Hello,

We make pool pumps, filters and skimmers, and our dealers are asking for a cleaner to sell beside them. Please design a corded, tracked robotic pool cleaner for private pools. We expect to build 50,000 a year.

It should scrub and vacuum the floor and, if possible, climb the walls to the waterline. Pools measure up to 10 by 4 m and 2 m deep. It runs from our existing poolside box: 30 V DC, 100 W, set 3 m from the edge. We want 12 m a minute over the floor, 10 m³ of water an hour through a clean filter, grains of 0.15 mm held back, and room for 2.5 litres of dirt. The owner must be able to empty it without turning it over.

It has to fit a carton space of 430 x 330 x 350 mm and weigh no more than 6.5 kg without its lead. People will haul it out by one hand while it is still full of water; allow 110 N at the grip. It should then drain within a minute.

The water holds chlorine or salt and reaches 35 °C. Protection is IP68. A child's finger must not reach anything that spins fast (ISO 13857). Reckon on two hours a day, 150 days a year, for three years. Owners should be able to change worn tracks with a screwdriver.

The cost of parts and assembly should stay under 120 euros. We have our own toolroom, moulding hall, machine shop, sheet-metal shop and assembly lines. Our suppliers cast, forge, press, extrude, blow-mould, weld and cut, and sell us rubber, foam, textiles, motors and electronics. New tooling is no obstacle if it saves work on the line.

Regards,
Product manager, pool equipment

---

Two loads stand out. In the water the cleaner weighs little and its grip is small; hauled out, it hangs from one hand with 110 N. The pump needs most of the 100 W, so the drive must manage on the rest.

**Where the water goes**

Dirt must come out at the top, so I want a canister that lifts straight out. Standing it above the pump would keep the floor plan short, but the pump's duct already ends 278 mm up. A 180 mm basket on top would pass 450 mm, against the 350 allowed. So the basket stands ahead of the pump. Water enters a 108 x 30 mm slot behind the brush, rises through a chimney into the basket, passes the mesh into the flooded body and leaves upward at the rear.

The basket holds about 1.9 litres and the collar above it 0.8. Mesh of 100 microns covers its four sides. I estimate at most 3.5 kPa across a clogged mesh. Low pressure and high flow suit an axial propeller better than a centrifugal wheel with its volute. A 62 mm propeller of 46 mm pitch at 2,800 rpm would move 22 m³/h without slip (28 cm² x 2.15 m/s). I expect half of that, 11 m³/h, which runs through the intake slot at 0.9 m/s. The motor gives 0.17 N m, or 50 W.

**One motor for two tracks**

Two gearmotors, one a track, would steer simply. Each is 90 mm long, and end to end they need 180 mm where the block leaves 151 between the faces. They would have to lie one behind the other in a deeper block, with a second seal and bridge circuit. The 120 euros decide it: one gearmotor drives both tracks, and a pivoting foot steers.

The foot is a spiral cam inside the right track. It touches the floor 6 degrees behind its pivot and trails when the robot runs ahead. In reverse it grips, rolls to its stop and lifts that side 5 mm, while the left track drives the robot round. All turns go one way, so the lead needs a swivel. The foot's own weight lays it down, so I don't count on turns on a wall.

A gearmotor on the wheel's axle would need 4 N m and would take the wheel's knocks through its seal. Instead a 14-tooth pinion runs in a 62-tooth ring gear moulded inside the left rear wheel. A stainless cross shaft with two more pinions ties in the right wheel. At 200 rpm the wheels turn at 45 rpm, and the tracks run at 14.5 m/min.

The motor's 0.9 N m becomes 4.0 N m at the wheels, or 78 N at the tracks. In the water they slip below about 10 N. Even dry, at the poolside, 5.5 kg can't hold more than 54 N at a friction of 1. So the tracks slip before the motor stalls. The pinion's teeth carry 86 N on 6.5 mm of engaged face, about 31 MPa at the root. A jam at the motor's peak torque doubles that to 62, against some 120 MPa at which glass-filled PBT breaks. For fatigue the daily load counts: where the tracks slip in water, the motor draws 0.5 A instead of its rated 1.2, brush and friction included, so the teeth see at most 13 MPa (31 x 0.5/1.2). PBT also keeps its size in water where nylon swells.

The tracks are endless TPU with teeth inside, moulded slightly short so that they tension themselves. The left front wheel has a ring gear too, which turns the brush at 73 rpm. Its fin tips move at 0.40 m/s against the robot's 0.24, so they sweep toward the intake. They reach 1 mm below the tracks, and with 20 rows the next touches before the last has left.

**Keeping two motors dry**

Both motors and the board share one block, with one O-ring, two lip seals, one cable gland and sealing washers under the eight motor screws. Separate housings would add another large seal and a cable joint under water. At 2 m the tub's 72 mm wide floor sees 0.02 MPa; at 3 mm thick it bends to about 6 MPa (0.5 x 0.02 x (72/3)²). Filled PP breaks at some 70 MPa, and carries that even if only a quarter is allowed for creep and warmth. The cover's outer lip holds the tub's mouth against the O-ring's push. An acetal bush beside the drive pinion takes the side load, so that the seal only seals.

The supply lead is a bought 16.5 m floating cable with 1 mm² supply cores. At 3.3 A it loses 1.9 V, which leaves 28 V for 24 V motors. Its relief has a square neck, clamped between the shells against twist. Inside, the leads lie in loops, so that the cover can be held 80 mm above the tub while they are plugged in.

**Weight in and out of the water**

Five foam blocks high in the body displace about 0.95 litres and take some 9 N off the wet weight. I estimate that just under 6 N remains.

Out of the water, the folded handle is both grip and lock: its tails reach under ledges of the shell and hold the canister in the body. The robot hangs nose up, so 81 of the 110 N pull square to the deck. Moments about the pivots, from 81 N at the hand 73 mm ahead and 81 N at the tails 36 mm behind, less 0.4 N m for the slant, put about 150 N on the catch, 56 mm ahead. I let the barb pull the catch's flat leaf lengthwise, because a bending hook would creep open. Beside its window the leaf has about 32 mm², so it sees 5 MPa. Even three times as much at the window's corners stays far below the 60 or so at which polycarbonate yields.

Flaps in both sides let the water out, and two 6 mm holes at the floor's rear edge empty what lies below them.

**Making and building it**

At 50,000 a year nearly every plastic piece is injection moulded, and the tools take over work from the line: ring gears in the wheels, pegs and guides on the chassis, mesh moulded into the basket. One bracket serves all four wheels and one pinion all three places. Shells are ASA for the sun, the loaded frame is glass-filled PP and the wheels are acetal. Other pieces have one constant section or are flat: the cross shaft from bar, the brush core from tube, flaps and mesh from sheet. The floats are foamed in moulds. Motors, seals, standard bushes, gland, lead and stainless screws are bought.

The block is closed and leak-tested first, then screwed into the chassis. Pinions, shells, brush, brackets and wheels follow. The tracks are walked on over the front wheels, and the side plates then cover the gaps between the wheels. The canister drops in last. For new tracks the owner removes two screws a side. A brush costs more work, as the front wheels and brackets must come off. A wheel's cap is pressed on for good, so the two are replaced together.

**Against the brief**

Three changes named below aren't in the model yet: the ring at the foot of the duct's bars, the soft lips at the canister's joints and the extra foam.

- Size: met, 382 x 299 x 311 mm over fins, wheel caps and cowl.
- Mass: met, 5.5 kg, of which the motors are 1.4.
- Supply: met. The board caps both motors together at 3.3 A, which is 99 W at 30 V.
- Reach: met. 10.8 m of diagonal, 2 m down and 3 m to the box make 15.8 of 16.5 m.
- Whole floor scrubbed: to be tested. Every turn needs the foot to grip, which takes a friction of 0.13; if slimy tiles give less, its tread or its 6 degrees must change.
- Speed: met, 14.5 m/min at rated speed.
- Flow: to be tested; I expect 11 m³/h.
- Dirt: met, 2.7 litres, lifted out from above.
- Fineness: the mesh meets it. The canister's joints don't filter, and with a half-full basket perhaps a tenth of the water passes them, so there it is missed. Before release each joint needs a soft lip, at the cost of some force to seat the canister, and the half-full canister a test with 0.15 mm sand. How far the lips may be squeezed before the basket's latch and hinge no longer hold the joint shut has to be worked out.
- Walls: missed. At 11 m³/h the jet pushes with 3.3 N (3.06 kg/s x 1.08 m/s) against nearly 6 N of wet weight, which would take a friction of 1.8. More foam must bring that weight well below 3.3 N before a wall is tried; its room and the grip left on the floor have to be worked out. Climbing was asked for only if possible, so this doesn't hold up release.
- Carrying 110 N: to be tested; of the whole path, only the catch is worked out above. The pivots, tails, ledges and shell screws have to follow before release.
- Draining: to be tested; I expect the last of it to take half a minute.
- IP68, chlorine, salt and 35 °C: to be tested.
- Fingers: met at the outlet, with 6.5 mm slots 49 mm from the blades. With the canister out it is met by size alone, and so still missed: the duct's slots end 7 mm below the blades, and the control stops a pump that runs dry, but not one under water. ISO 13857 would ask 40 mm of 6.1 mm slots, but allows up to 4 mm from 2 mm away, so these are 3.4 mm wide, and 3.9 at the foot. The 33 of them open 32 cm² (33 x 3.65 x 26.5 mm), a tenth less than 21 wide ones would but still more than the duct's own 31; the flow is to be measured with them. The bars between them hang free at the foot. About 2 mm square and 26.5 mm long, each gives way there by 2 mm under 1 N (26.5³ / (3 x 2,200 x 1.33)), so a finger can spread them. Before release a ring must tie their feet together, and a test finger must then show that it can't spread them.
- 900 hours: to be tested. Brushed motors serve the cost, and their brushes are the limit.
- Tracks changed with a screwdriver: met.
- Cost: not costed; parts and assembly must be priced against the 120 euros before tools are ordered. The single drive motor, brushed motors and moulded-in gears serve it.

design.py (build123d, millimetres) builds the pieces and their assembly, and ends with product, the parts list, where each made piece names the folder of its shop programs. Its other words: bodies: what moves as one, the first standing still; joins: how the copies of a body hold; joints: a tree, each at 0 in the pose drawn; after: joints that move first; holds_by: the pair that keeps a setting, or hand, or load; lifted: off the floor for this move; stops: copies that meet at the end of a range; couples: gears, screws, belts and cables; rolls: how it runs on the floor; cables: drawn only; order: each copy with the way it comes from, and how far; show: about six seconds of the product at work; comes_out: pulls right out; along: threaded on before the wire is fixed; in_place: wound, tied or threaded where it sits; limbs: a latch, tab or flap that bends as part of its piece; yearly: how many are made in a year; spec: the ratings, loads, sizes and flows of such a product; turn: leaves its place by turning; drives: what moves each axis; tools: tool points with their payload. Part 1 of 4:

FILE: design.py
"""Tracked robotic pool cleaner with one brush and a top-loading filter canister.

x runs across the robot (+x is its left side), the brush is toward -y, and the origin lies on the floor midway between the axles.
Side-view points are (y, z), plan points (x, y), front-view points (x, z). Plan outlines give their +x half, from front to rear.
"""

import functools
import math

from build123d import *


# ---- mouldings and screws
WALL = 2.5
DRAFT, LEAST_DRAFT = math.tan(math.radians(0.7)), math.tan(math.radians(0.55))
SEAM_GAP = 0.2  # the body is under suction, so every gap takes flow from the intake
BOSS_D, PILOT_D, CLEAR_D, HEAD_ROOM_D, PILOT_DEPTH = 7.5, 2.7, 3.9, 8, 12  # for 3.5 mm thread-forming screws
SMALL_BOSS_D, SMALL_PILOT_D, SMALL_CLEAR_D = 6, 2.2, 3.2  # for 2.9 mm ones
LARGE_PILOT_D = 3.3  # for 4.2 mm ones

# ---- axles and tracks
WHEELBASE = 262
REAR_R, FRONT_R = 50, 44  # the wheels' treads, under the track
BAND, LUG_HEIGHT = 2.5, 3.5
REAR_AXLE = (WHEELBASE / 2, REAR_R + BAND + LUG_HEIGHT)
FRONT_AXLE = (-WHEELBASE / 2, FRONT_R + BAND + LUG_HEIGHT)
TRACK_X, TRACK_WIDTH, LUG_COUNT = 127.5, 37, 40
TRACK_STRETCH = 0.8  # moulded this much short at each wheel, which gives about 10 N in each run
LUG_FLANK = [(2.2, -18.5), (2.7, -8), (5.6, 3), (9, 18.5)]  # (along, across): from the stem of the Y to the tip of one leg
LUG_SLOT = [(5, 18.5), (3.5, 9), (2, 2)]  # the slot between the legs ends in a half round
TRACK_RIB_X, TRACK_RIB_WIDTH, TRACK_RIB_HEIGHT = -13, 4, 1.4  # runs in a groove of each wheel
TRACK_COGS, REAR_COGS, FRONT_COGS = 87, 34, 30  # the teeth inside the track, and their grooves in the wheels
COG_ROOT, COG_TIP, COG_HEIGHT, COG_LENGTH, COG_PLAY = 3.8, 3, 1.6, 13, 0.45

# ---- gearing
MODULE, BACKLASH, FACE = 1.5, 0.3, 8
PINION_TEETH, REAR_TEETH, FRONT_TEETH, BRUSH_TEETH = 14, 62, 54, 38
RING_ADDENDUM = 0.6  # of the module: short, so that the tips clear a small pinion
PINION_REACH = MODULE * (REAR_TEETH - PINION_TEETH) / 2
BRUSH_REACH = MODULE * (FRONT_TEETH - BRUSH_TEETH) / 2
MOTOR_ANGLE, CROSS_ANGLE, BRUSH_ANGLE = 180, 250, 173  # round their wheel's axle, from +y toward +z
SHAFT_D, SHAFT_FLAT = 8, 7
GEAR_X, GEAR_HUB = 97.2, 2.8  # pinions and brush gear begin with a plain hub; their teeth end 1.5 short of the ring gears' floor
BUSH_X = GEAR_X - 1.4  # where the flanges of their bushes lie


def round_axle(axle, reach, angle):
    return (axle[0] + reach * math.cos(math.radians(angle)), axle[1] + reach * math.sin(math.radians(angle)))


MOTOR_AXIS = round_axle(REAR_AXLE, PINION_REACH, MOTOR_ANGLE)
CROSS_AXIS = round_axle(REAR_AXLE, PINION_REACH, CROSS_ANGLE)
BRUSH_AXIS = round_axle(FRONT_AXLE, BRUSH_REACH, BRUSH_ANGLE)

# ---- wheels: heights are measured outward from the wheel's inner face
WHEEL_X = 101.5
WHEEL_FLANGE, WHEEL_PARTING, WHEEL_WEB, WHEEL_WIDTH, WHEEL_RIM = 7, 17, 19, 44.8, 3.9
HUB_D, HUB_FROM, HUB_TO, BUSH_SEAT = 17, 13.4, 30.5, 14
WHEEL_RIBS = 6
CAP_CROWN, CAP_WALL, CAP_RING = 48, 2, 3.2
CAP_SPIGOT, CAP_BEAD = 5.5, 0.6
REAR_RECESS_D, FRONT_RECESS_D = 19.5, 17
STUB_D, STUB_PLAY, JOURNAL_PLAY = 10, 0.1, 0.2
BRACKET_X, BRACKET_THICKNESS = 110, 3.5
BRACKET_HOLES, BRACKET_HEEL = [(22, 18), (22, -18)], 31  # from the axle toward the other one; the track's pull presses the heel on two lands
BRACKET_RIB_AT, BRACKET_RIB_WIDTH, BRACKET_RIB_HEIGHT = 11.6, 2.2, 6
WALL_RIB_X, WALL_RIB_SPANS = 100.5, [(-109, -72), (79, 129)]  # they lead the brackets' moment to the bulkhead and the rear wall
SIDE_BOSS_D, SIDE_SPIGOT_D, SIDE_SPIGOT = 9, 6.4, 1.2  # the spigots set the gears' centre distances

# ---- steering foot on the right side: a spiral cam, whose angles run from straight down toward the rear
FOOT_AT, FOOT_X, FOOT_THICKNESS, FOOT_PIVOT_D, FOOT_HUB_D, FOOT_RIM = (30, 42), 102, 4, 7, 14, 9
FOOT_TRAIL = 6  # wherever the tread touches, it does so this far behind the pivot: it grips from a friction of 0.13
FOOT_FROM, FOOT_PEAK, FOOT_ROLL, FOOT_TO = -24, 66, 69, 74  # from its peak on it is round, and lifts that side 5 mm
FOOT_SPOKE, FOOT_LOBE_TO, FOOT_LOBE_R = (20, 48), 150, 23  # the lobe's weight lays it on the floor
FOOT_STOP_REACH, FOOT_STOP_D = 27.5, 5
TREAD_WIDTH, TREAD_THICKNESS, TREAD_DEPTH, TREAD_GROOVE_D, TREAD_KEY_D = 7, 2.5, 7.5, 1.6, 2
TREAD_GROOVES, TREAD_KEYS = range(-14, 70, 8), range(-18, 70, 17)

# ---- brush
BRUSH_LENGTH, BRUSH_R, DRUM_R, FIN_GAP = 179, 52.5, 32.5, 4  # each row of fins reaches 1 below the tracks, and bends on the floor before the last has left it; they are drawn straight
FIN_ROOT, FIN_TIP = 1.8, 1.2  # in 60 Shore A a row gives way at about 1 N
FIN_ROWS, FIRST_ROW, LONG_FINS, SHORT_FINS = 20, 171, 4, 7
MAT_HOLES = {144: (-54, -27, 27, 54), 184: (-67.5, -40.5, -13.5, 13.5, 40.5, 67.5)}  # angle: places along the brush
CORE_D, CORE_WALL, MAT_BORE, PLUG_DEPTH, HEX_AF, HEX_DEPTH = 60, 2, 58.7, 14, 8, 12

# ---- side plates
PLATE_SCREWS = [(57, 56.5), (-63, 56.5)]
PLATE_CROWN = [(143.5, 0), (148, 53), (143, 110)]
PLATE_SPAN, PLATE_BACK, PLATE_PLAY, PLATE_BEVEL = (-109, 103), 135, 1.2, 9
SCOOP_AT, SCOOP_LENGTH, SCOOP_DEPTH = (-4, 32), 116, 0.9

# ---- chassis
CHASSIS_HALF, CHASSIS_WALL, CHASSIS_LIP, CHASSIS_REAR, FLOOR_Z = 95, 3, 2.5, 131, 11
SILL = ([(-195, 101), (-173, 109.5), (-150, 115.5), (-129, 120), (-110, 122.5), (-90, 119), (-72, 111.5), (-52, 105)], (46, 104), (66, 119), (104, 120))  # where the shell sits
SILL_END = (131, 114)
CHASSIS_TAPER = [(CHASSIS_HALF, 88), (85.5, CHASSIS_REAR)]
BULKHEAD = [(-72, FLOOR_Z), (-83, 45), (-86, 80), (-105, 108), (-113, 130)]  # the wall behind the brush
ARM = [(-112, 20), (-153, 40), (-159, 54), (-160, 130)]
APRON = [(0, -179), (32, -178), (60, -175.5), (81, -171.5), (92, -165), (CHASSIS_HALF + CHASSIS_LIP, -154)]
APRON_RIBS, APRON_RIB_SPAN = (-42, 0, 42), [(-170, 110), (-155, 116.3), (-138, 118)]
BUMPER_R, BUMPER_RIBS, BUMPER_RIB_HEIGHT = 45, (-72, -36, 0, 36, 72), 3  # the round tail between the rear wheels
GUIDES, GUIDE_X, GUIDE_LEAD = [(84, 34, 115.4), (-119, 28, 107)], 114, 4  # (y, length, z) of the runners over the tracks
INTAKE_Y, INTAKE_LENGTH, INTAKE_WIDTH, INTAKE_LIP, INTAKE_LAP, INTAKE_PLAY = -26, 108, 30, 1.7, 6, 0.3
RAMP_X, RAMP_TOP, RAMP_REACH, RAMP_GAP, BASKET_CLEAR = 45, 66, 13, 0.7, 1.5  # the basket hangs clear of the intake: the canister's only seat is the rim
DRAIN_AT, DRAIN_SIZE, DRAIN_PEGS, FLAP_THICKNESS = (-27, 34), (48, 24), [(-45, 54), (-27, 54), (-9, 54)], 1.5
WEEP_AT, WEEP_D = (60, 122), 6  # two holes at the floor's rear edge, its lowest place when the robot hangs by its handle, let out what lies below the drain windows
PEG_D, PEG_HEAD_D, PEG_HEIGHT, PEG_HOLE_D = 3.6, 3.9, 4, 3  # the intake flap is stretched over the heads
STAKE_D, STAKE_HEIGHT = 7, 1.5  # the heads that are heat-staked over the drain flaps
SHELL_SCREWS = [(86, -131, 116.5), (85, 17, 101)]  # (x, y, z of the seat)
BLOCK_SCREWS, BLOCK_SEAT_Z = [(-40, 50), (50, 50), (9, 106)], 19

# ---- body: plan at the seam, as (x, y, how far it leans in 50 above the seam, how far 80 below it)
SEAM_Z, SEAM_RISE = 215.5, 0.16
CORNER_BLEND, SHOULDER_BLEND, EDGE_BLEND = 14, 6, 1.5
HULL_FRONT = [(0, -181, 10, 0), (32, -180, 10, 0), (62, -177.5, 10, 0), (90, -169, 8, 0), (112, -147, 4, 0), (128, -120, 3, 0)]
HULL_SIDE = [(99, -192, 2, 4), (116, -130, 2.5, 4.5), (126, -68, 5, 7), (129.5, -6, 7.5, 7), (124, 56, 7.5, 7), (109.5, 118, 5, 5), (80, 180, 6, 3)]
HULL_REAR = [(122, 124, 9, 0), (95, 146, 12, 0), (65, 159, 16, 0), (33, 164.5, 21, 0), (0, 166, 23, 0)]
# the top, as (y, z in the middle, valley, crest of the rail, shoulder)
TOP = [(-185, 236, (70, 234), (84, 242), (103, 233)), (-130, 256, (70, 253), (85, 264.5), (111, 254)), (-80, 269, (69, 265), (84, 275.5), (117, 264)),
       (-30, 279.5, (68, 273), (83, 283), (119, 272)), (20, 283, (66, 277), (81, 286.5), (118, 275.5)), (70, 283, (62, 278), (77, 288), (114, 277)),
       (120, 280.5, (57, 278), (70, 287.5), (104, 277)), (170, 277, (53, 276), (62, 284), (88, 275))]
LEG = [(-220, 122), (-161, 122), (-157.5, 126)]  # the upper shell's legs reach down the front corners
LEG_TOP_Y = -146.5
LEG_INSIDE = [(78, 117), (58.5, 180), (54, 183.5)]
# the lower shell tucks in over the tracks: (y, z at the skirt, z at TUCK_X, how far the skirt narrows)
SKIRT_X, TUCK_X = 95.5, 135
TUCK_FRONT = [(-198, 96, 108, 0), (-166, 109, 134, 0), (-134, 120, 158, 0), (-102, 123, 165, 0), (-70, 112, 153, 0), (-38, 108, 132, 0)]
TUCK_REAR = [(-38, 108, 132, 0), (17, 120, 145, 0), (72, 133, 164, 0.5), (127, 148, 197, 9), (182, 168, 236, 30)]
TAIL = [(138, 152), (180, 185)]
RECESS = [(-190, 76.5, 178.5), (-126, 73, 171)]  # (y, half width at RECESS_FOOT, ceiling)
RECESS_FOOT, RECESS_LEAN = 111, 0.33
SHELL_OPENING = [(0, -112), (72, -112), (88, -92), (88, 2), (77.5, 8), (77.5, 26), (88, 32), (88, 66), (73, 72), (73, 125), (0, 125)]
POSTS = [(84.5, -147, 186), (82, 80, 190)]  # (x, y, z where the two shells' posts meet)
POST_SOCKET = 2
SEAM_RIB_PITCH, SEAM_RIB_APART, SEAM_RIB_LENGTH = 62, 6, 75  # three pairs a side, between the posts
SEAM_RIB_WIDTH, SEAM_RIB_HEIGHT, SEAM_RIB_LAP, SEAM_RIB_PLAY, SEAM_RIB_LEAD = 1.1, 3.5, 6, 0.3, 2
NOTCH = [(-190, 65, 204), (-139, 46, 203)]  # the hand hold: (y, half width of its floor, z of its floor)
NOTCH_LEAN = 0.43
RIM = ((-220, 241.5), [(-140, 241.5), (-109, 247.5), (-77, 254.5), (-44, 260), (-12, 265), (30, 268.5), (88, 271)])  # where the lid sits
RIM_DIP = [(55, 226), (70, 245)]
WELL = [(0, -135), (97, -135), (111, -113), (114.5, -60), (114.5, 2), (94, 2), (94, 67), (57, 67), (24, 31.5), (0, 31.5)]
WELL_WALL_Y, WELL_WALL_Z = 4.6, 243
HORN, HORN_PEAK, HORN_FALL = [(76, -154), (88, -153), (100, -143), (103, -136), (76, -136)], (78, -137, 251), (0.3, -0.4)  # the rim rises round each front screw
CABLE_D, BOOT_NECK, BOOT_SQUEEZE, BOOT_FLANGE_D, BOOT_AT, BOOT_ANGLE = 9, 12, 0.3, 22, HULL_REAR[3][:2], 84  # the neck is square
BOOT_INSIDE, BOOT_OUTSIDE, CABLE_BEND = 7.5, 6, 29

# ---- outlet and pump
PUMP_Y = 82
COWL_Z, COWL_FLANGE_D, COWL_SCREW_X, COWL_BOSS = 278.5, 91, 41, 8
COWL = [(0, -38.5, 38.5, 38.5, 2), (9, -30.5, 37, 34, 2.3), (18, -21, 35.5, 29.5, 2.6), (27, -9, 34, 25, 2.8), (36, 8, 32.5, 19, 2.8)]  # (z, front, rear, half width, fullness)
COWL_MOUTH = [(-5, 37), (31, 4.5), (60, 4.5)]
OUTLET_D, GUARD_PITCH, GUARD_BARS = 70, 8, 8  # slots of 6.5, 50 from the blades, keep a child's finger out (ISO 13857)
FUNNEL_RIBS, FUNNEL_REACH, FUNNEL_DEPTH = 4, 4, 13  # under the deck, they lead the duct into the outlet
DUCT_Z, DUCT_RING_Z, DUCT_TOP, DUCT_BORE, DUCT_WALL, DUCT_SCREW_R = 200, 215, 278, 63.2, 2.2, 27
CAGE_Z, CAGE_SLOTS, CAGE_SLOT = 188.5, 36, 3.4  # the slots widen to 3.9 at the foot: up to 4 keeps a child's finger out (ISO 13857), but only once a ring ties the bars' feet together
PROPELLER_Z, PROPELLER_D, PROPELLER_PITCH, BLADES, BLADE_SPAN, BLADE_THICKNESS = 220, 62, 46, 3, 84, 2.4
PROPELLER_HUB_D, PROPELLER_HUB, PROPELLER_BORE_DEPTH = 15, 16, 13

FLOAT_PEG = 10
REAR_FLOAT_AT, REAR_FLOAT_TOP, REAR_FLOAT_HEIGHT = (68, 115), 266, 101
REAR_FLOAT_PLAN = [(-31, -11), (-17, -27.5), (39, -27.5), (35, -2), (21, 20), (-31, 31.5)]
SIDE_FLOAT_AT, SIDE_FLOAT_TOP, SIDE_FLOAT_HEIGHT, SIDE_FLOAT_SIZE = (102.5, 43), 241, 86, (22, 54)
FRONT_FLOAT_AT, FRONT_FLOAT_TOP, FRONT_FLOAT_HEIGHT, FRONT_FLOAT_PLAN = (0, -150), 200, 20, [(40, -23), (75, -15), (75, 30)]  # under the hand hold

# ---- lid and handle
LID_PLAY, LID_SEAT = 0.4, 0.1
LID_LEAD, LID_LEAD_Z, LID_LEAD_HALF = 1.6, 274.5, 100  # the bevel under its rear edge takes it past the deck's step and the outlet
LID_RUNNER_X, LID_RUNNER = 82, [(62, 234), (63.8, 234), (66.4, 246), (66.9, 295), (62, 295)]  # two ribs take its skirt past the well's rear edge
LID_LAND = [(55, -152), (67.5, -152), (66.8, -148), (59, -138.5), (55, -138.5)]  # blunts its edge where the hand hold meets the rim's dip
HANDLE = [(0, -113), (69, -113), (93, -129), (106, -110), (109, -84), (109, -4.8), (98, -4.8), (98, -77), (90, -84), (69, -86), (0, -87)]
HANDLE_SWING = (4.5, 3.8, 1.6, 1.3)  # room behind the grip's last four corners
HANDLE_BED = [(-140, 242), (-46, 261)]
PIVOT, PIVOT_R, PIVOT_PIN_D, PIVOT_PIN_LENGTH, PIVOT_X = (-27, 256), 14, 5, 18, 104
HANDLE_HEEL = [(-21, 300), (-21, 276), (-14, 263.4), (13, 263.4), (13, 256)]  # its tail locks under the shell's ledge
HANDLE_WALL, GRIP_RIBS, GRIP_PITCH = 2.2, 13, 6
HANDLE_BRACES = [(54, -100, 45, 44), (80, -103, -30, 52), (95, -100, 50, 46), (104, -62, 90, 20)]  # (x, y, angle, length)
GRIP_ARCH = [(49, 244), (39, 255.5)]  # the front wall is cut away for the fingers
CHEEK = [(-50, 257.6), (-40, 247), (-16, 247), (-9, 268), (20, 268)]
BASIN, BASIN_REAR = [(37, 231), (45, 240), (63, 240), (92, 277)], -86
BADGE_Y, BADGE_SIZE, BADGE_DEPTH, LID_BEAD = 7, (30, 34), 0.5, 1.5
VENTS, VENT_D = [(22, 13), (79, 56)], 2.5  # at the crown and in the rails, they let the air out when the robot is put in
CORNER_GUARD_AT, CORNER_GUARD_D = (88, -116), 30
CATCH_WIDTH, CATCH_TAB, CATCH_Y, CATCH_TOP = 22, 17, -83.4, 271
CATCH_THICKNESS, CATCH_HEAD, CATCH_FLANGE, CATCH_FLOOR = 2, 3.2, 6, 220
CATCH_POCKET, CATCH_GUARD_Z = (-85.5, -76), 254  # a wall keeps the carrying fingers off the leaf
BARB_WIDTH, BARB_TIP, BARB_FOOT, WINDOW_CORNER = 8.4, -82, 253.6, 1.5
CATCH_LEDGE, CATCH_HOOK, CATCH_PLAY = 262, 0.1, 0.3  # the ledge falls toward the front, so that the load pulls the catch on

# ---- canister
BASKET_Z, BASKET_TOP, BASKET_WALL = 32, 214, 2.2
BASKET_HALF, BASKET_REAR, BASKET_FRONT = (63, 88), (0, 62), (-50, -57)  # at the floor and at the top
COLLAR_FRONT = (-90, -112)
BAY = [(0, 16), (18.5, 16), (98, 100)]  # the canister's rear wraps round the outlet
HINGE, HINGE_PIN_D, HINGE_PIN_LENGTH = (-102, 180), 3, 12
COLLAR_FOOT = [(-130, 175), (-100, 175), (-97, 178), (-93, BASKET_TOP), (110, BASKET_TOP)]
COLLAR_TOP = [(-135, 227), (-80, 227), (-50, 248), (110, 258)]
COLLAR_LAP = 8
TONGUE_HEIGHT, TONGUE_LEAN, TONGUE_PLAY, COLLAR_LIP = 3, 0.3, 0.2, 0.55  # the lean clears the basket's swing and leads its rim in
BEAM_HALF, BEAM_REACH, BEAM_THICKNESS, BEAM_CLEAR, BEAM_LEAN = 67, 9, 1.6, 3.5, 0.08  # reach and clearance from the hinge's axis
COLLAR_FINS, COLLAR_FIN_HEIGHT, HINGE_BOSS_D = [(105, -34), (97, -6)], 14, 8  # (x of the tip, y)
LID_SCREWS = [(76, -66, 256), (75, 46, 268)]
LATCH_SCREW = (0, 4, 265)  # under the badge, it leads the latch's pull into the lid
FRAME_BAR, MID_BAR_Z, BAY_FOOT, MESH_THICKNESS = 6, 156, 76, 0.3
INLET_TOP, INLET_LEAD = 110, 2
LATCH_WIDTH, LATCH_GAP, LATCH_THICKNESS, LATCH_ROOT, LATCH_BARB, LIP_HEIGHT, LIP_REACH = 14, 4, 2.4, 236, 2.2, 3, 3.4
LATCH_END = (26, 193)  # the tab flares out beyond the lip's swing, and gives a fingertip room
SKID_X, SKID = 13, [(14, 110), (29.5, 188), (29.5, BASKET_TOP)]  # two ribs beside the tab ride over the well's edge

# ---- motor block
TUB_X, TUB_Y, TUB_Z, TUB_TOP, TUB_WALL, TUB_CORNER = (-58, 76), (44, 116), 36, 88, 3, 6  # its room
CORD, GROOVE_WIDTH, GROOVE_DEPTH, SPIGOT_DEPTH = 3, 2.3, 4, 9
MOUTH_WALL, MOUTH_LEAD, MOUTH_LEAD_ANGLE = 2.7, 2.5, 20  # the lead-in for the O-ring (ISO 3601-2)
COVER_LIP, COVER_LIP_DEPTH, COVER_LIP_PLAY = 2.3, 6.5, 0.1  # it holds the tub's mouth against the O-ring's push all round
EAR_REACH = 6.8
COVER_SCREWS = [*((x, y) for x in (-36, 54) for y in (TUB_Y[0] - EAR_REACH, TUB_Y[1] + EAR_REACH)), (TUB_X[0] - EAR_REACH, 80), (TUB_X[1] + EAR_REACH, 66)]
SEAL_OD, SEAL_WIDTH = 16, 7
NOSE_D, NOSE_BORE, NOSE_BUSH_LENGTH, NOSE_ROOM = 20, 16.5, 9, (20.3, 21)  # the chassis holds the nose along the gears' centre line, and leaves its height free
GEARMOTOR_D, GEARBOX_LENGTH, CAN_LENGTH, GEARMOTOR_PCD, GEARMOTOR_PILOT = 36, 33, 57, 28, 2
PUMP_MOTOR_D, PUMP_MOTOR_LENGTH, PUMP_MOTOR_PCD, PUMP_PILOT_D, PUMP_FACE_Z, DOME_TOP = 63, 95, 40, 25, 183, 4
GEARMOTOR_X, GEARMOTOR_WALL = 75.5, 4.3
GLAND_AT, DESICCANT_AT, DESICCANT_SIZE = (57, 62), (-44.5, 95), (16, 30, 20)
BOARD_AT, BOARD_SIZE, BOARD_CORNER, BOARD_Z, BOARD_THICKNESS = (7, 60.5), (112, 30), 2, 44, 1.6
PLUGS = {"J1": (37.5, -2.5), "J2": (-44, 1), "J3": (7, 4)}  # JST VH for cable, drive motor and pump motor: pin 1 on the board
PLUG_WAYS = {"J1": 3, "J2": 2, "J3": 2}
VH_PITCH, VH_HOLE_D, VH_HEIGHT, DRIVE_TAGS, PUMP_TAGS, TAG_REACH = 3.96, 1.7, 16.5, 24, 40, 6
BOARD_HOLES = [(x, y) for x in (-52, 52) for y in (-11, 11)]

# ---- cable gland M16 x 1.5
CABLE_GLAND_D = 16  # entry thread, major diameter
CABLE_GLAND_TL = 8  # length of the entry thread, from the hexagon
CABLE_GLAND_RING = 1  # sealing ring under the hexagon, squeezed
CABLE_GLAND_S = 19  # spanner size of body and dome nut
CABLE_GLAND_H = 23  # height above the panel, tightened
CABLE_GLAND_HEX = 5.5  # top of the body's hexagon above the panel
CABLE_GLAND_NECK = 16.1  # neck inside the dome nut
CABLE_GLAND_SEAL = 13.2  # outside of the seal
CABLE_GLAND_CMAX = 10  # thickest cable
CABLE_GLAND_NS = 22  # spanner size of the locknut
CABLE_GLAND_NT = 5  # thickness of the locknut
CABLE_GLAND_PANEL = 2  # panel between sealing ring and locknut, as drawn


# ---------------------------------------------------------------- drawing aids

def outline(plane, *runs):
    """A closed outline on a plane: straight from point to point, and curved through the points of a list."""
    runs = [[plane.from_local_coords(p) for p in (run if isinstance(run, list) else [run])] for run in runs]
    edges = []
    for run, following in zip(runs, runs[1:] + runs[:1]):
        if len(run) > 1:
            edges.append(Edge.make_spline(run))
        if (run[-1] - following[0]).length > 1e-6:
            edges.append(Edge.make_line(run[-1], following[0]))
    return Wire(edges)


def faired(*runs):
    """A closed outline through evenly spaced points in space, for lofts: each run is one curve."""
    edges = []
    for run, following in zip(runs, runs[1:] + runs[:1]):
        if len(run) > 1:
            edges.append(Edge.make_spline([Vector(p) for p in run], parameters=list(range(len(run)))))
        if math.dist(run[-1], following[0]) > 1e-6:
            edges.append(Edge.make_line(run[-1], following[0]))
    return Wire(edges)


def whole(half):
    """A symmetric outline from its +x half."""
    half = [p for p in half if p[0]]
    return half + [(-x, y) for x, y in reversed(half)]


def both_sides(places):
    return [(side * x, *rest) for x, *rest in places for side in (1, -1)]


def oblong(x, y, length, width):
    return [(x - length / 2, y - width / 2), (x + length / 2, y - width / 2), (x + length / 2, y + width / 2), (x - length / 2, y + width / 2)]


def grown(points, by):
    """An anticlockwise polygon with each side moved outward."""
    moved = []
    for before, here, after in zip(points[-1:] + points[:-1], points, points[1:] + points[:1]):
        a, b = ((Vector(q) - Vector(p)).normalized().cross(Vector(0, 0, 1)) for p, q in ((before, here), (here, after)))
        corner = Vector(here) + (a + b) * (by / (1 + a.dot(b)))
        moved.append((corner.X, corner.Y))
    return moved


def polygon(plane, points, radius=0):
    wire = outline(plane, *points)
    return Face(wire).fillet_2d(radius, wire.vertices()).outer_wire() if radius else wire


def drafted(points, start, end, lean=DRAFT, grow=0, radius=0, plane=Plane.XY):
    """A prism on a polygon, which widens by lean a millimetre from start to end."""
    return Solid.make_loft([polygon(plane.offset(z), grown(points, by), radius and radius + by) for z, by in ((start, grow), (end, grow + lean * abs(end - start)))], ruled=True)


def pin(d, tip, root, at=(0, 0), plane=Plane.XY, lean=DRAFT):
    """A drafted boss or core pin: d across at its tip, and wider toward its root."""
    length, way = abs(root - tip), plane.z_dir * math.copysign(1, root - tip)
    seat = Plane(plane.from_local_coords((*at, tip)), z_dir=way)
    return Solid.make_cone(d / 2, d / 2 + lean * length, length, seat) if lean else Solid.make_cylinder(d / 2, length, seat)


def bore(d, start, end, at=(0, 0), plane=Plane.XY):
    return pin(d, start, end, at, plane, 0)


def pilot(d, mouth, floor, at=(0, 0), plane=Plane.XY):
    """The cored hole of a thread-forming screw: d across at half its depth."""
    return pin(d - LEAST_DRAFT * abs(floor - mouth), floor, mouth, at, plane, LEAST_DRAFT)


def across(*runs, half=200):
    """A side-view outline drawn across the robot."""
    return Solid.extrude(Face(outline(Plane.YZ.offset(-half), *runs)), (2 * half, 0, 0))


def along(half, front, rear):
    """A symmetric front-view outline drawn along the robot."""
    return Solid.extrude(Face(outline(Plane.XZ.offset(-front), *whole(half))), (0, rear - front, 0))


def beyond(line, level, lift=0, half=200):
    """All that lies between a side-view line, raised by lift, and a level above or below it."""
    runs = [[(y, z + lift) for y, z in run] if isinstance(run, list) else (run[0], run[1] + lift) for run in line]
    first, last = (run[k] if isinstance(run, list) else run for run, k in ((runs[0], 0), (runs[-1], -1)))
    return across(*runs, (last[0], level), (first[0], level), half=half)


def turned(*runs):
    """An outline in (radius, height), revolved."""
    return Solid.revolve(Face(outline(Plane.XZ, *runs)), 360, Axis.Z)


def pair(*shapes):
    """Features of the left side, with their mirror images."""
    return [*shapes, *(shape.mirror(Plane.YZ) for shape in shapes)]


def polar(radius, angle):
    return (radius * math.cos(math.radians(angle)), radius * math.sin(math.radians(angle)))


def gear_face(teeth, addendum=1.0, dedendum=1.25, thicker=-BACKLASH / 2):
    """Involute teeth of 20 degrees; the first points along +x."""
    pitch = MODULE * teeth / 2
    base, tip, root = pitch * math.cos(math.radians(20)), pitch + addendum * MODULE, pitch - dedendum * MODULE
    involute = lambda r: math.tan(math.acos(base / r)) - math.acos(base / r)
    half = lambda r: math.degrees((math.pi * MODULE / 2 + thicker) / (2 * pitch) + involute(pitch) - involute(max(r, base)))
    low = max(base, root)
    flank = [low, (low + tip) / 2, tip]
    edges = []
    for k in range(teeth):
        angle, step = k * 360 / teeth, 360 / teeth
        rising, falling = ([polar(r, angle + way * half(r)) for r in flank] for way in (-1, 1))
        edges += [Edge.make_three_point_arc(*rising), Edge.make_line(rising[-1], falling[-1]), Edge.make_three_point_arc(*reversed(falling))]
        gap = [falling[0], polar(root, angle + half(low)), polar(root, angle + step - half(low)), polar(low, angle + step - half(low))]
        edges += [Edge.make_line(a, b) for a, b in zip(gap, gap[1:]) if math.dist(a, b) > 1e-6]
    return Face(Wire(edges))


def flatted(play=0.0):
    """The section of an 8 mm shaft with its flat toward +x."""
    with BuildSketch() as section:
        Circle(SHAFT_D / 2 + play)
        with Locations((SHAFT_FLAT + play, 0)):
            Rectangle(SHAFT_D, 2 * SHAFT_D, mode=Mode.SUBTRACT)
    return section.sketch


# ---------------------------------------------------------------- the body's skin
# Each function gives a solid that lies inset inside the skin: 0 is the outside, WALL the room within.

def seam(y):
    return SEAM_Z + SEAM_RISE * y


def hull_line(points, height, inset, way, straight=False):
    """A stretch of the plan at a height over the seam. The upper shell (way 1) leans in above it, the lower one (-1) below."""
    line = []
    for k, (x, y, above, below) in enumerate(points):
        before, after = points[max(k - 1, 0)], points[min(k + 1, len(points) - 1)]
        inward = Vector(before[1] - after[1], after[0] - before[0]).normalized()
        bulge = above * (height / 50 if straight else (max(height, 0) / 50) ** 2) if way > 0 else below * (min(height, 0) / 80) ** 2
        point = Vector(x, y) + inward * (inset + (1.8 if way > 0 else -1) * height * DRAFT + bulge)
        line.append((point.X, point.Y, seam(point.Y) + height))
    return line


@functools.cache
def hull(way, inset):
    flip = lambda points: [(-x, *rest) for x, *rest in reversed(points)]
    front, rear = flip(HULL_FRONT[1:]) + HULL_FRONT, HULL_REAR + flip(HULL_REAR[:-1])
    sides, ends = [], []
    heights = range(-100, 81, 20) if way > 0 else range(-140, 21, 20)
    for height in heights:
        side = hull_line(HULL_SIDE, height, inset, way)
        sides.append(faired(side, flip(side)))
        height += {heights[0]: -2, heights[-1]: 2}.get(height, 0)
        corners = [[(150, y, seam(y) + height)] for y in (-100, 100)]
        ends.append(faired(hull_line(front, height, inset, way), *corners, hull_line(rear, height, inset, way, straight=True), *map(flip, reversed(corners))))
    body = (Solid.make_loft(sides) & Solid.make_loft(ends)).solid()
    return body.fillet(CORNER_BLEND - inset, body.edges().sort_by(lambda edge: edge.bounding_box().size.Z)[-4:])


@functools.cache
def under_top(inset):
    """All that lies under the crowned deck and its two rails."""
    sections = []
    for y, middle, valley, crest, shoulder in TOP:
        at = lambda *points: [(x, y, z - 1.06 * inset) for x, z in points]
        flip = lambda points: [(-x, z) for x, z in reversed(points)]
        rail = [crest, shoulder, (shoulder[0] + 28, shoulder[1] - 21)]
        foot = [(rail[-1][0], 90)]
        sections.append(faired(at(*flip([valley]), (0, middle), valley), at(*rail), at(*foot), at(*flip(foot)), at(*flip(rail))))
    return Solid.make_loft(sections)


@functools.cache
def upper_body(inset):
    body = (hull(1, inset) & under_top(inset)).solid()
    shoulders = [edge for edge in body.edges() if edge.bounding_box().min.Z > SEAM_Z and abs(edge.center().X) > 88]
    return body.fillet(SHOULDER_BLEND - inset, shoulders)


def upper_zone(grow=0.0):
    """What belongs to the upper shell: all above the seam, and the two legs."""
    line = [(y + grow, z - grow) for y, z in [*LEG, (LEG_TOP_Y, seam(LEG_TOP_Y)), (220, seam(220))]]
    between = [(LEG_INSIDE[0][0] - grow, 90), *((x - grow, z - grow) for x, z in LEG_INSIDE)]
    return beyond(line, 400) - along(between, -230, -130)


def notch(inset):
    """The hand hold under the front of the lid."""
    sections = []
    for (y, half, floor), back in zip(NOTCH, (0, inset)):
        wall = [(half + 0.7 * inset, floor - inset), (half + 0.7 * inset + 100 * NOTCH_LEAN, floor - inset + 100)]
        sections.append(Wire.make_polygon([(x, y + back + 0.03 * (z - floor), z) for x, z in whole(wall)]))
    return Solid.make_loft(sections, ruled=True)


def recess(inset):
    """The opening over the brush, between the legs."""
    sections = []
    for (y, half, ceiling), back in zip(RECESS, (0, inset)):
        wall = [(half + 1.05 * inset - RECESS_LEAN * (z - RECESS_FOOT), z) for z in (80, ceiling + inset)]
        plane = Plane((0, y + back + 0.03 * RECESS_FOOT, 0), x_dir=(1, 0, 0), z_dir=(0, -1, -0.03))
        sections.append(polygon(plane, whole(wall), 4 + inset))
    return Solid.make_loft(sections, ruled=True)


def front_lip(edges, low, high):
    """Where hand hold or recess breaks through the front."""
    return [edge for edge in edges if edge.bounding_box().max.Y < LEG[1][0] and low < edge.center().Z < high]


def keel(inset):
    """The skirt between the tracks, and the slopes that run out from it to the crease."""
    def section(x, column, drop=0):
        runs = [[(x - math.copysign(row[3], x) * (column == 1), row[0], row[column] + 0.5 * inset - drop) for row in rows] for rows in (TUCK_FRONT, TUCK_REAR)]
        return faired(*runs, *([(*end[:2], 300)] for end in (runs[1][-1], runs[0][0])))
    rows = [(SKIRT_X - inset - 60 * DRAFT * 1.5, 1, 60), (SKIRT_X - inset, 1, 0), (TUCK_X - inset, 2, 0)]
    return Solid.make_loft([section(-x, *rest) for x, *rest in reversed(rows)] + [section(*row) for row in rows], ruled=True)


@functools.cache
def lower_body(inset):
    tail = [(y - inset, z + 0.3 * inset - inset) for y, z in TAIL]
    with BuildPart() as body:
        add(hull(-1, inset))
        add(keel(inset), mode=Mode.INTERSECT)
        add(beyond([*SILL, (SILL_END[0] - inset, SILL_END[1]), *tail], 320, 0.2 + inset), mode=Mode.INTERSECT)
        add(recess(inset), mode=Mode.SUBTRACT)
        if not inset:
            fillet(front_lip(body.edges(Select.LAST), LEG[0][1], NOTCH[0][2]), EDGE_BLEND)
    return body.part


def outlet_collar(grow):
    return pin(COWL_FLANGE_D + 1 + 2 * (WALL + grow), 295, 200, (0, PUMP_Y))


def rim_dip(grow):
    """The rim dips in the hand hold, for the lid's front lip."""
    (x0, z0), (x1, z1) = RIM_DIP
    return along([(x0 + 0.5 * grow, z0 - grow), (x1 + 0.5 * grow, z1 - grow), (x1 + 0.5 * grow, 262)], -220, -125)


def over_rim(grow):
    """What the lid takes of the upper body."""
    rear_y, rear_z = RIM[1][-1]
    return beyond([(RIM[0][0], RIM[0][1]), [*RIM[1][:-1], (rear_y + grow, rear_z)], (rear_y + grow + 1, 310)], 320, -grow) - outlet_collar(-grow)


BOOT_PLANE = Plane((*BOOT_AT, seam(BOOT_AT[1])), x_dir=(*polar(1, BOOT_ANGLE - 90), 0), z_dir=(*polar(1, BOOT_ANGLE), 0))


def boot_hole(grow=0.0):
    return drafted(oblong(0, 0, BOOT_NECK, BOOT_NECK), -8, 5, 0, grow, plane=BOOT_PLANE)


def horn(inset):
    slope = Plane(HORN_PEAK, z_dir=(*HORN_FALL, 1))
    return drafted(HORN, RIM[0][1] - 4, HORN_PEAK[2] + 3, -0.1, -inset) & bore(120, -inset, -30, plane=slope)


@functools.cache
def deck_body(inset):
    with BuildPart() as body:
        add(upper_body(inset))
        add(bore(BOOT_FLANGE_D + 6 - 2 * inset, -inset, -14, plane=Plane(BOOT_PLANE.location * Rot(-0.7, 0, 0))))  # an upright pad for the strain relief
        add(over_rim(inset), mode=Mode.SUBTRACT)
        add(rim_dip(inset), mode=Mode.SUBTRACT)
        add(notch(inset), mode=Mode.SUBTRACT)
        if not inset:
            fillet(front_lip(body.edges(Select.LAST), NOTCH[0][2] - 1, RIM[0][1] - 5), EDGE_BLEND)
        add(pin(COWL_FLANGE_D + 0.8 + 2 * inset, COWL_Z - inset, 300, (0, PUMP_Y)), mode=Mode.SUBTRACT)
        add(pair(horn(inset)))
    return body.part


def post_bores(grow=0.0):
    """The lower shell's posts are cored from below."""
    return [pin(4.6 + 2 * grow, z - PILOT_DEPTH - 2.5 + grow, 95, (x, y)) for x, y, z in both_sides(POSTS)]


def screw_wells(grow=0.0):
    """The upper shell's posts take their screws from above."""
    return [pin(HEAD_ROOM_D + 2 * grow, z + WALL - grow, 290, (x, y)) for x, y, z in both_sides(POSTS)]


def cowl_sockets(grow=0.0):
    return [pin(SMALL_BOSS_D + 0.5 + 2 * grow, COWL_Z - COWL_BOSS - grow, COWL_Z + 1, (x, PUMP_Y)) for x in (-COWL_SCREW_X, COWL_SCREW_X)]


def seam_ribs(way, inside):
    """Ribs in the upper (way 1) or the lower shell (-1), whose tips reach behind the other's wall and keep the seam flush."""
    wall = Edge.make_spline([Vector(p) for p in hull_line(HULL_SIDE, 0, WALL + SEAM_RIB_PLAY, way)], parameters=list(range(len(HULL_SIDE))))
    tip = [(-2 * SEAM_RIB_HEIGHT, -SEAM_RIB_LAP), (-SEAM_RIB_LEAD, -SEAM_RIB_LAP), (-0.05, -SEAM_RIB_LEAD), (0, 1), (-2 * SEAM_RIB_HEIGHT, 1)]
    ribs = []
    for k in (-1, 0, 1):
        x, y, z = wall.position_at((wall.length + way * SEAM_RIB_APART) / 2 + k * SEAM_RIB_PITCH, PositionMode.LENGTH)
        blade = drafted(oblong(x, y, 2 * SEAM_RIB_HEIGHT, SEAM_RIB_WIDTH), z - way * SEAM_RIB_LAP, z + way * SEAM_RIB_LENGTH, LEAST_DRAFT)
        root = blade & upper_zone() if way > 0 else blade - upper_zone(SEAM_GAP)
        section = outline(Plane.XZ.offset(-y - 2), *((x + out, z + way * up) for out, up in tip))
        ribs.append((root & inside) + (blade & Solid.extrude(Face(section), (0, -4, 0))))
    return pair(*ribs)


def make_lower_shell():
    with BuildPart() as shell:
        add(lower_body(0))
        add(upper_zone(SEAM_GAP), mode=Mode.SUBTRACT)
        add(lower_body(WALL), mode=Mode.SUBTRACT)
        add(drafted(whole(SHELL_OPENING), 95, 128), mode=Mode.SUBTRACT)
        add([pin(BOSS_D + 0.7, z, 100, (x, y)) & lower_body(WALL / 2) for x, y, z in both_sides(POSTS)])
        add([Pos(x, y, z) * turned((0, 0), (4, 0), (4.1, 4.5), (3.9, PILOT_DEPTH + 2), (0, PILOT_DEPTH + 2)) for x, y, z in both_sides(SHELL_SCREWS)])
        add(seam_ribs(-1, lower_body(WALL / 2)))
        add(post_bores(), mode=Mode.SUBTRACT)
        add([pilot(PILOT_D, z, z - PILOT_DEPTH, (x, y)) for x, y, z in both_sides(POSTS)], mode=Mode.SUBTRACT)
        add([pilot(PILOT_D, z, z + PILOT_DEPTH, (x, y)) for x, y, z in both_sides(SHELL_SCREWS)], mode=Mode.SUBTRACT)
        add(boot_hole(), mode=Mode.SUBTRACT)
    return shell.part


def float_peg(x, y, top, length=50):
    """A cross-shaped peg under the deck, with a shoulder against which the float rises."""
    blades = [drafted(oblong(x, y, *size), start, 295, LEAST_DRAFT) for size, start in (((FLOAT_PEG, 1.4), top - length), ((1.4, FLOAT_PEG), top - length), ((2.4, 2 * FLOAT_PEG), top))]
    return blades[0].fuse(*blades[1:])


def funnel_rib():
    r, top = OUTLET_D / 2, COWL_Z - WALL
    section = outline(Plane.XZ.offset(-2), (r - 1, top + 1), (r - 1, top + 0.5), (r + FUNNEL_REACH, top - FUNNEL_DEPTH), (r + FUNNEL_REACH + 1.5, top - FUNNEL_DEPTH), (r + FUNNEL_REACH + 5, top + 1))
    return Solid.extrude(Face(section), (0, -4, 0)) & drafted(oblong(r, 0, 30, 1.4), top - FUNNEL_DEPTH - 1, top + 2)


def make_upper_shell():
    inside = deck_body(WALL / 2)
    well = whole(WELL)
    with BuildPart() as shell:
        add(deck_body(0))
        add(upper_zone(), mode=Mode.INTERSECT)
        add(deck_body(WALL), mode=Mode.SUBTRACT)
        add(drafted(well, WELL_WALL_Z, 275, grow=1.8) & beyond(RIM, 230, -1.2) & across((WELL_WALL_Y + 0.8, 230), (110, 230), (110, 280), (WELL_WALL_Y, 280)))  # the well's wall carries the ledges
        add([pin(HEAD_ROOM_D + 3.6, z - POST_SOCKET, 280, (x, y)) & inside for x, y, z in both_sides(POSTS)])
        add([pin(SMALL_BOSS_D + 4.5, COWL_Z - COWL_BOSS - 2, COWL_Z - 1, (x, PUMP_Y)) for x in (-COWL_SCREW_X, COWL_SCREW_X)])
        add([float_peg(*at) & inside for at in both_sides([(*REAR_FLOAT_AT, REAR_FLOAT_TOP), (*SIDE_FLOAT_AT, SIDE_FLOAT_TOP)])])
        add(float_peg(*FRONT_FLOAT_AT, FRONT_FLOAT_TOP, FRONT_FLOAT_HEIGHT - 1) & inside)
        add([Pos(0, PUMP_Y) * Rot(0, 0, (k + 0.5) * 360 / FUNNEL_RIBS) * funnel_rib() for k in range(FUNNEL_RIBS)])
        add(seam_ribs(1, inside))
        add(drafted(well, WELL_WALL_Z - 22, 290, grow=-22 * DRAFT), mode=Mode.SUBTRACT)
        add(bore(OUTLET_D, COWL_Z - 5, COWL_Z + 1, (0, PUMP_Y)), mode=Mode.SUBTRACT)
        add(screw_wells() + cowl_sockets() + [pin(BOSS_D + 0.9, z, z - POST_SOCKET, (x, y), lean=0.15) for x, y, z in both_sides(POSTS)], mode=Mode.SUBTRACT)
        add([bore(CLEAR_D, z - 1, z + 4, (x, y)) for x, y, z in both_sides(POSTS)], mode=Mode.SUBTRACT)
        add([bore(SMALL_CLEAR_D, COWL_Z - 12, COWL_Z, (x, PUMP_Y)) for x in (-COWL_SCREW_X, COWL_SCREW_X)], mode=Mode.SUBTRACT)
        add(boot_hole(), mode=Mode.SUBTRACT)
    return shell.part


def cowl_body(inset):
    sections = []
    for z, front, rear, half, fullness in COWL:
        front, rear, half = front + 1.4 * inset, rear - inset, half - 1.1 * inset
        ring = [polar((abs(math.cos(turn)) ** fullness + abs(math.sin(turn)) ** fullness) ** (-1 / fullness), math.degrees(turn)) for turn in (k * math.pi / 8 for k in range(4, 20))]
        points = [Vector(half * u, (front + rear) / 2 + (rear - front) / 2 * v, z or 0.5 - inset) for u, v in ring]
        sections.append(Wire([Edge.make_spline(points, periodic=True, parameters=list(range(17)))]))
    return Solid.make_loft(sections)


def make_outlet_cowl():
    with BuildPart() as cowl:
        Cylinder(COWL_FLANGE_D / 2, WALL, align=(Align.CENTER, Align.CENTER, Align.MIN))
        add(cowl_body(0))
        add(cowl_body(2.2), mode=Mode.SUBTRACT)
        add([drafted(oblong(x, 0, 1.4, 90), 1, 40) & cowl_body(1.1) for x in ((k - (GUARD_BARS - 1) / 2) * GUARD_PITCH for k in range(GUARD_BARS))])  # finger guard
        add(beyond(COWL_MOUTH, 60), mode=Mode.SUBTRACT)
        add([pin(SMALL_BOSS_D, -COWL_BOSS, 1, (x, 0)) for x in (-COWL_SCREW_X, COWL_SCREW_X)])
        add([pilot(SMALL_PILOT_D, -COWL_BOSS, 0.5, (x, 0)) for x in (-COWL_SCREW_X, COWL_SCREW_X)], mode=Mode.SUBTRACT)
    return cowl.part


# ---------------------------------------------------------------- canister

LID_POSTS = [*both_sides(LID_SCREWS), LATCH_SCREW]


def basket_size(sizes, z):
    return sizes[0] + (sizes[1] - sizes[0]) * (z - BASKET_Z) / (BASKET_TOP - BASKET_Z)


def canister_plan(z=BASKET_TOP):
    """The collar's outline."""
    half, front, rear = (basket_size(sizes, z) for sizes in (BASKET_HALF, COLLAR_FRONT, BASKET_REAR))
    (x0, y0), (x1, y1) = BAY[1:]
    return whole([(half, front), (half, rear), (x0 + (x1 - x0) * (rear - y0) / (y1 - y0), rear), (x0, y0)])


def trough(inset):
    """The lid's bed for the folded handle, open where its heels swing through."""
    (y0, z0), (y1, z1) = HANDLE_BED
    bed = [(y0, z0 - inset), *([(y, z + WALL - inset) for y, z in CHEEK] if inset else [(y1, z1), (y1 + 1, 230), (20, 230)])]
    plan = HANDLE[:-4] + [(x, y + room) for (x, y), room in zip(HANDLE[-4:], HANDLE_SWING)]
    return drafted(whole(plan), 235, 295, grow=0.2 + inset) & beyond(bed, 310)


def basin(inset):
    """The room for the fingers under the handle's grip, and the pocket of its catch."""
    (x0, z0), *rest = BASIN
    section = [(x + 0.45 * inset, z - inset) for x, z in BASIN] + [(rest[-1][0] + 0.45 * inset + 1, 300)]
    room = along(section, -200, -60) & across((-210, 220), (BASIN_REAR + inset - 0.8, 220), (BASIN_REAR + inset + 0.8, 310), (-210, 310))
    front, rear = CATCH_POCKET
    if not inset:
        room -= drafted(oblong(0, front, CATCH_WIDTH + 7, 4.6), CATCH_GUARD_Z, z0 - 1)
    return room + drafted(oblong(0, (front + rear) / 2, CATCH_WIDTH + 2, rear - front), CATCH_FLOOR - inset, 300, grow=inset)


@functools.cache
def lid_body(inset):
    rear_y = RIM[1][-1][0] - LID_PLAY - inset
    with BuildPart() as body:
        add(upper_body(inset))
        if not inset:
            add(pin(COWL_FLANGE_D + 2 * (WALL + 4.4), 290, 270, (0, PUMP_Y)) & under_top(-LID_BEAD))  # the bead round the outlet
        add(across((rear_y + 0.3, 100), (rear_y + 0.3, 260), (rear_y - 0.3, 300), (220, 300), (220, 100)), mode=Mode.SUBTRACT)
        add(pin(COWL_FLANGE_D + 2 * (WALL + 1.2 + inset), 255, 300, (0, PUMP_Y)), mode=Mode.SUBTRACT)
        add(notch(inset), mode=Mode.SUBTRACT)
        add(basin(inset), mode=Mode.SUBTRACT)
        add(trough(inset), mode=Mode.SUBTRACT)
    return body.part


def lid_zone():
    """The lid ends on the rim, and hangs free inside the well."""
    return beyond(RIM, 320, LID_SEAT).fuse(rim_dip(-LID_PLAY), drafted(whole(WELL[:5]), 215, 275, 0, grow=-0.8))

def catch_slot():
    return drafted(oblong(0, CATCH_Y, CATCH_WIDTH + 0.2, CATCH_HEAD + 0.2), CATCH_FLOOR + 0.5, CATCH_FLOOR - WALL - 0.5)


def corner_guard():
    """A round wall with a rib, outside a front corner of the lid's skirt."""
    x, y = CORNER_GUARD_AT
    wall = pin(CORNER_GUARD_D, BASKET_TOP, 280, (x, y), lean=LEAST_DRAFT) - pin(CORNER_GUARD_D - 3.6, 281, BASKET_TOP - 1, (x, y), lean=LEAST_DRAFT)
    return wall + drafted(oblong(x, y - CORNER_GUARD_D / 4 + 1.5, 1.3, CORNER_GUARD_D / 2 + 1), BASKET_TOP, 280, LEAST_DRAFT)


def lid_lead_in():
    rear_y, rear_z = RIM[1][-1]
    edge, lean = rear_y - LID_PLAY + 0.1, LID_LEAD / (LID_LEAD_Z - rear_z)
    return [across((edge - LID_LEAD - lean, rear_z - 1), (edge + 2, rear_z - 1), (edge + 2, LID_LEAD_Z), (edge, LID_LEAD_Z), half=LID_LEAD_HALF),
            pin(COWL_FLANGE_D + 2 * (WALL + 1.3), LID_LEAD_Z, 266, (0, PUMP_Y), lean=0.3)]


def make_lid():
    inside = lid_body(WALL / 2)
    with BuildPart() as lid:
        add(lid_body(0))
        add(lid_zone(), mode=Mode.INTERSECT)
        add(lid_body(WALL), mode=Mode.SUBTRACT)
        add(lid_lead_in(), mode=Mode.SUBTRACT)
        add(pair(drafted(LID_LAND, RIM_DIP[0][1], RIM_DIP[1][1])), mode=Mode.SUBTRACT)
        plan = [(x, y + 0.5 * (y < 0)) for x, y in canister_plan()]  # the skirt closes on the collar's top edge, so that no dirt passes the mesh
        skirt = (drafted(plan, BASKET_TOP, 295, LEAST_DRAFT, grow=2.4) + pair(corner_guard())) & beyond(COLLAR_TOP, 310, -COLLAR_LAP)
        runner = (across(*LID_RUNNER) & drafted(oblong(LID_RUNNER_X, BASKET_REAR[1], 1.2, 20), BASKET_TOP, 296, LEAST_DRAFT)).solid()
        add((skirt.solid() + pair(runner) - drafted(plan, BASKET_TOP - 1, 296, -LEAST_DRAFT, grow=0.9)) & inside)
        add([pin(BOSS_D, z, 295, (x, y)) & inside for x, y, z in LID_POSTS])
        add([pilot(PILOT_D + 0.1, z, z + PILOT_DEPTH + 1, (x, y)) for x, y, z in LID_POSTS], mode=Mode.SUBTRACT)
        add(pair(bore(PIVOT_PIN_D + 0.3, PIVOT_X - 10, PIVOT_X + 12, PIVOT, Plane.YZ)), mode=Mode.SUBTRACT)
        add(catch_slot(), mode=Mode.SUBTRACT)
        add(drafted(oblong(0, BADGE_Y, *BADGE_SIZE), 275, 290, radius=12) - under_top(BADGE_DEPTH), mode=Mode.SUBTRACT)  # the bed for the maker's badge
        add([bore(VENT_D, 272, 295, at) for at in both_sides(VENTS)], mode=Mode.SUBTRACT)
    return lid.part


def handle_underside(lift=0.0):
    """All that lies above the handle's lower edge, which runs round the pivots."""
    (y0, z0), (y1, z1) = HANDLE_BED
    y, z = PIVOT
    hub = [(y + dy, z + dz) for dy, dz in (polar(PIVOT_R, angle) for angle in (185, 220, 255, 290, 325))]
    return beyond([(y0, z0), (y1, z1), hub, HANDLE_HEEL[-1], (40, HANDLE_HEEL[-1][1])], 310, 0.3 + lift)


def catch_ledge(y):
    return CATCH_LEDGE + CATCH_HOOK * (y - CATCH_Y)


@functools.cache
def handle_body(inset):
    plan = whole([(x, HANDLE_HEEL[-1][0] if y > PIVOT[0] else y) for x, y in HANDLE])
    heel = [(y - inset * (z > 270), z - inset) for y, z in HANDLE_HEEL[:-1]]
    with BuildPart() as body:
        add(drafted(plan, 236, 292, -LEAST_DRAFT, grow=-inset))
        add(under_top(inset), mode=Mode.INTERSECT)
        add(across(*heel, (40, heel[-1][1]), (40, 300)), mode=Mode.SUBTRACT)
    return body.part


def grip_arch(grow=0.0):
    """The finger notch in the grip's front wall; the ribs behind it are cut back on a slant."""
    (x0, z0), (x1, z1) = GRIP_ARCH
    back = HANDLE[0][1] + HANDLE_WALL + 0.6
    return along([(x0 + grow, z0), (x1 + grow, z1 + grow)], -125, -95) & across((-130, 240), (back + 9, 240), (back, z1), (back, 262), (-130, 262))


def barb():
    """On the back of the grip; its underside is a ramp that pushes the catch aside."""
    wall, tip = HANDLE[-2][1], catch_ledge(BARB_TIP)
    section = [(wall - 1.4, BARB_FOOT), (wall - 0.3, BARB_FOOT), (BARB_TIP, tip - 0.8), (BARB_TIP, tip), (wall - 1.4, catch_ledge(wall - 1.4))]
    return across(*section) & drafted(oblong(0, wall, BARB_WIDTH, 20), tip + 1, BARB_FOOT - 1)


def make_handle():
    rib = lambda length: drafted(oblong(0, 0, 1.2, length), 235, 290, LEAST_DRAFT)
    ribs = [Pos((k - (GRIP_RIBS - 1) / 2) * GRIP_PITCH, -100) * rib(40) for k in range(GRIP_RIBS)]
    ribs += pair(*(Pos(x, y) * Rot(0, 0, angle) * rib(length) for x, y, angle, length in HANDLE_BRACES))
    with BuildPart() as handle:
        add(handle_body(0))
        add(handle_underside(), mode=Mode.INTERSECT)
        add(handle_body(HANDLE_WALL) - ribs, mode=Mode.SUBTRACT)
        add(grip_arch(), mode=Mode.SUBTRACT)
        add(barb())
        add(pair(bore(PIVOT_PIN_D - 0.04, PIVOT_X - 10, PIVOT_X + 10, PIVOT, Plane.YZ)), mode=Mode.SUBTRACT)
    return handle.part


def catch_window(grow=0.0):
    front = CATCH_Y - CATCH_HEAD / 2 - 1
    low, high = BARB_FOOT - 1, catch_ledge(front) + CATCH_PLAY
    return drafted(oblong(0, (low + high) / 2, BARB_WIDTH + 2 * WINDOW_CORNER, high - low), -front, -front - CATCH_HEAD - 2, CATCH_HOOK, grow, WINDOW_CORNER, Plane.XZ)


def make_handle_catch():
    """A flat leaf, whose flange lies under the lid and whose window takes the handle's barb: carrying only pulls it lengthwise. A finger pushes its top back."""
    under, neck = CATCH_FLOOR - WALL, BARB_FOOT - 5
    side = [(CATCH_FLANGE, under - WALL), (CATCH_FLANGE, under), (CATCH_HEAD, under), (CATCH_HEAD, CATCH_FLOOR), (CATCH_THICKNESS, CATCH_FLOOR + 4), (CATCH_THICKNESS, neck - 4), (CATCH_HEAD, neck)]
    back, front = ([(CATCH_Y + way * thickness / 2, z) for thickness, z in side] for way in (1, -1))
    with BuildPart() as catch:
        with BuildSketch(Plane.YZ):
            Polygon(*back, (back[-1][0], CATCH_TOP), (CATCH_Y + 0.3, CATCH_TOP), (front[-1][0], CATCH_TOP - 4), *reversed(front), align=None)
        extrude(amount=CATCH_WIDTH / 2, both=True)
        add(along([(CATCH_WIDTH / 2 + 1, under - 5), (CATCH_WIDTH / 2 + 1, CATCH_LEDGE), (CATCH_TAB / 2, CATCH_TOP + 0.5)], CATCH_Y - 5, CATCH_Y + 5), mode=Mode.INTERSECT)
        add(catch_window(), mode=Mode.SUBTRACT)
    return catch.part


def collar_body(inset):
    rows = [(170, canister_plan(170), 0), (BASKET_TOP, canister_plan(), 0), (264, canister_plan(), 0.5)]
    return Solid.make_loft([polygon(Plane.XY.offset(z), grown(plan, grow - inset)) for z, plan, grow in rows], ruled=True)


def collar_wells(grow=0.0):
    return [pin(HEAD_ROOM_D - 0.4 + 2 * grow, z - WALL + grow, BASKET_TOP - 1, (x, y)) for x, y, z in LID_POSTS]


LATCH_Y, LATCH_Z, LATCH_TOP = BAY[0][1] + LATCH_GAP, BASKET_TOP - LIP_HEIGHT - 0.2, LATCH_ROOT + 7
HINGE_BOSS_X = basket_size(BASKET_HALF, HINGE[1]) + 1.4


def latch_sides():
    return along([(LATCH_WIDTH / 2 - 0.3, LATCH_END[1] - 1), (LATCH_WIDTH / 2 + 0.3, LATCH_TOP + 1)], 0, 40)


def collar_fin(x, y):
    wall = BASKET_HALF[1] - 1
    section = outline(Plane.XZ.offset(-y - 2), (wall, BASKET_TOP + 1), (x, BASKET_TOP + 1.5), (x, BASKET_TOP + 4), (wall, BASKET_TOP + COLLAR_FIN_HEIGHT))
    return Solid.extrude(Face(section), (0, -4, 0)) & drafted(oblong(y, BASKET_TOP, 1.4, 60), x + 1, wall - 1, plane=Plane.YZ)


def tongue_room(play):
    """The basket's rim rises inside the collar's foot, so that the water presses the joint shut."""
    plan = [(x, max(y, COLLAR_FOOT[3][0])) for x, y in canister_plan()]
    return drafted(plan, BASKET_TOP, BASKET_TOP + TONGUE_HEIGHT + play, -TONGUE_LEAN, grow=play - TONGUE_PLAY - COLLAR_LIP)


BEAM_Z = HINGE[1] + BEAM_CLEAR


def beam_block():
    """Between the knuckles, a beam keeps the collar's front wall from bowing away from the basket's shelf."""
    return drafted(oblong(0, HINGE[0], 2 * BEAM_HALF, 2 * BEAM_REACH), BEAM_Z + BEAM_THICKNESS, COLLAR_FOOT[0][1], BEAM_LEAN)
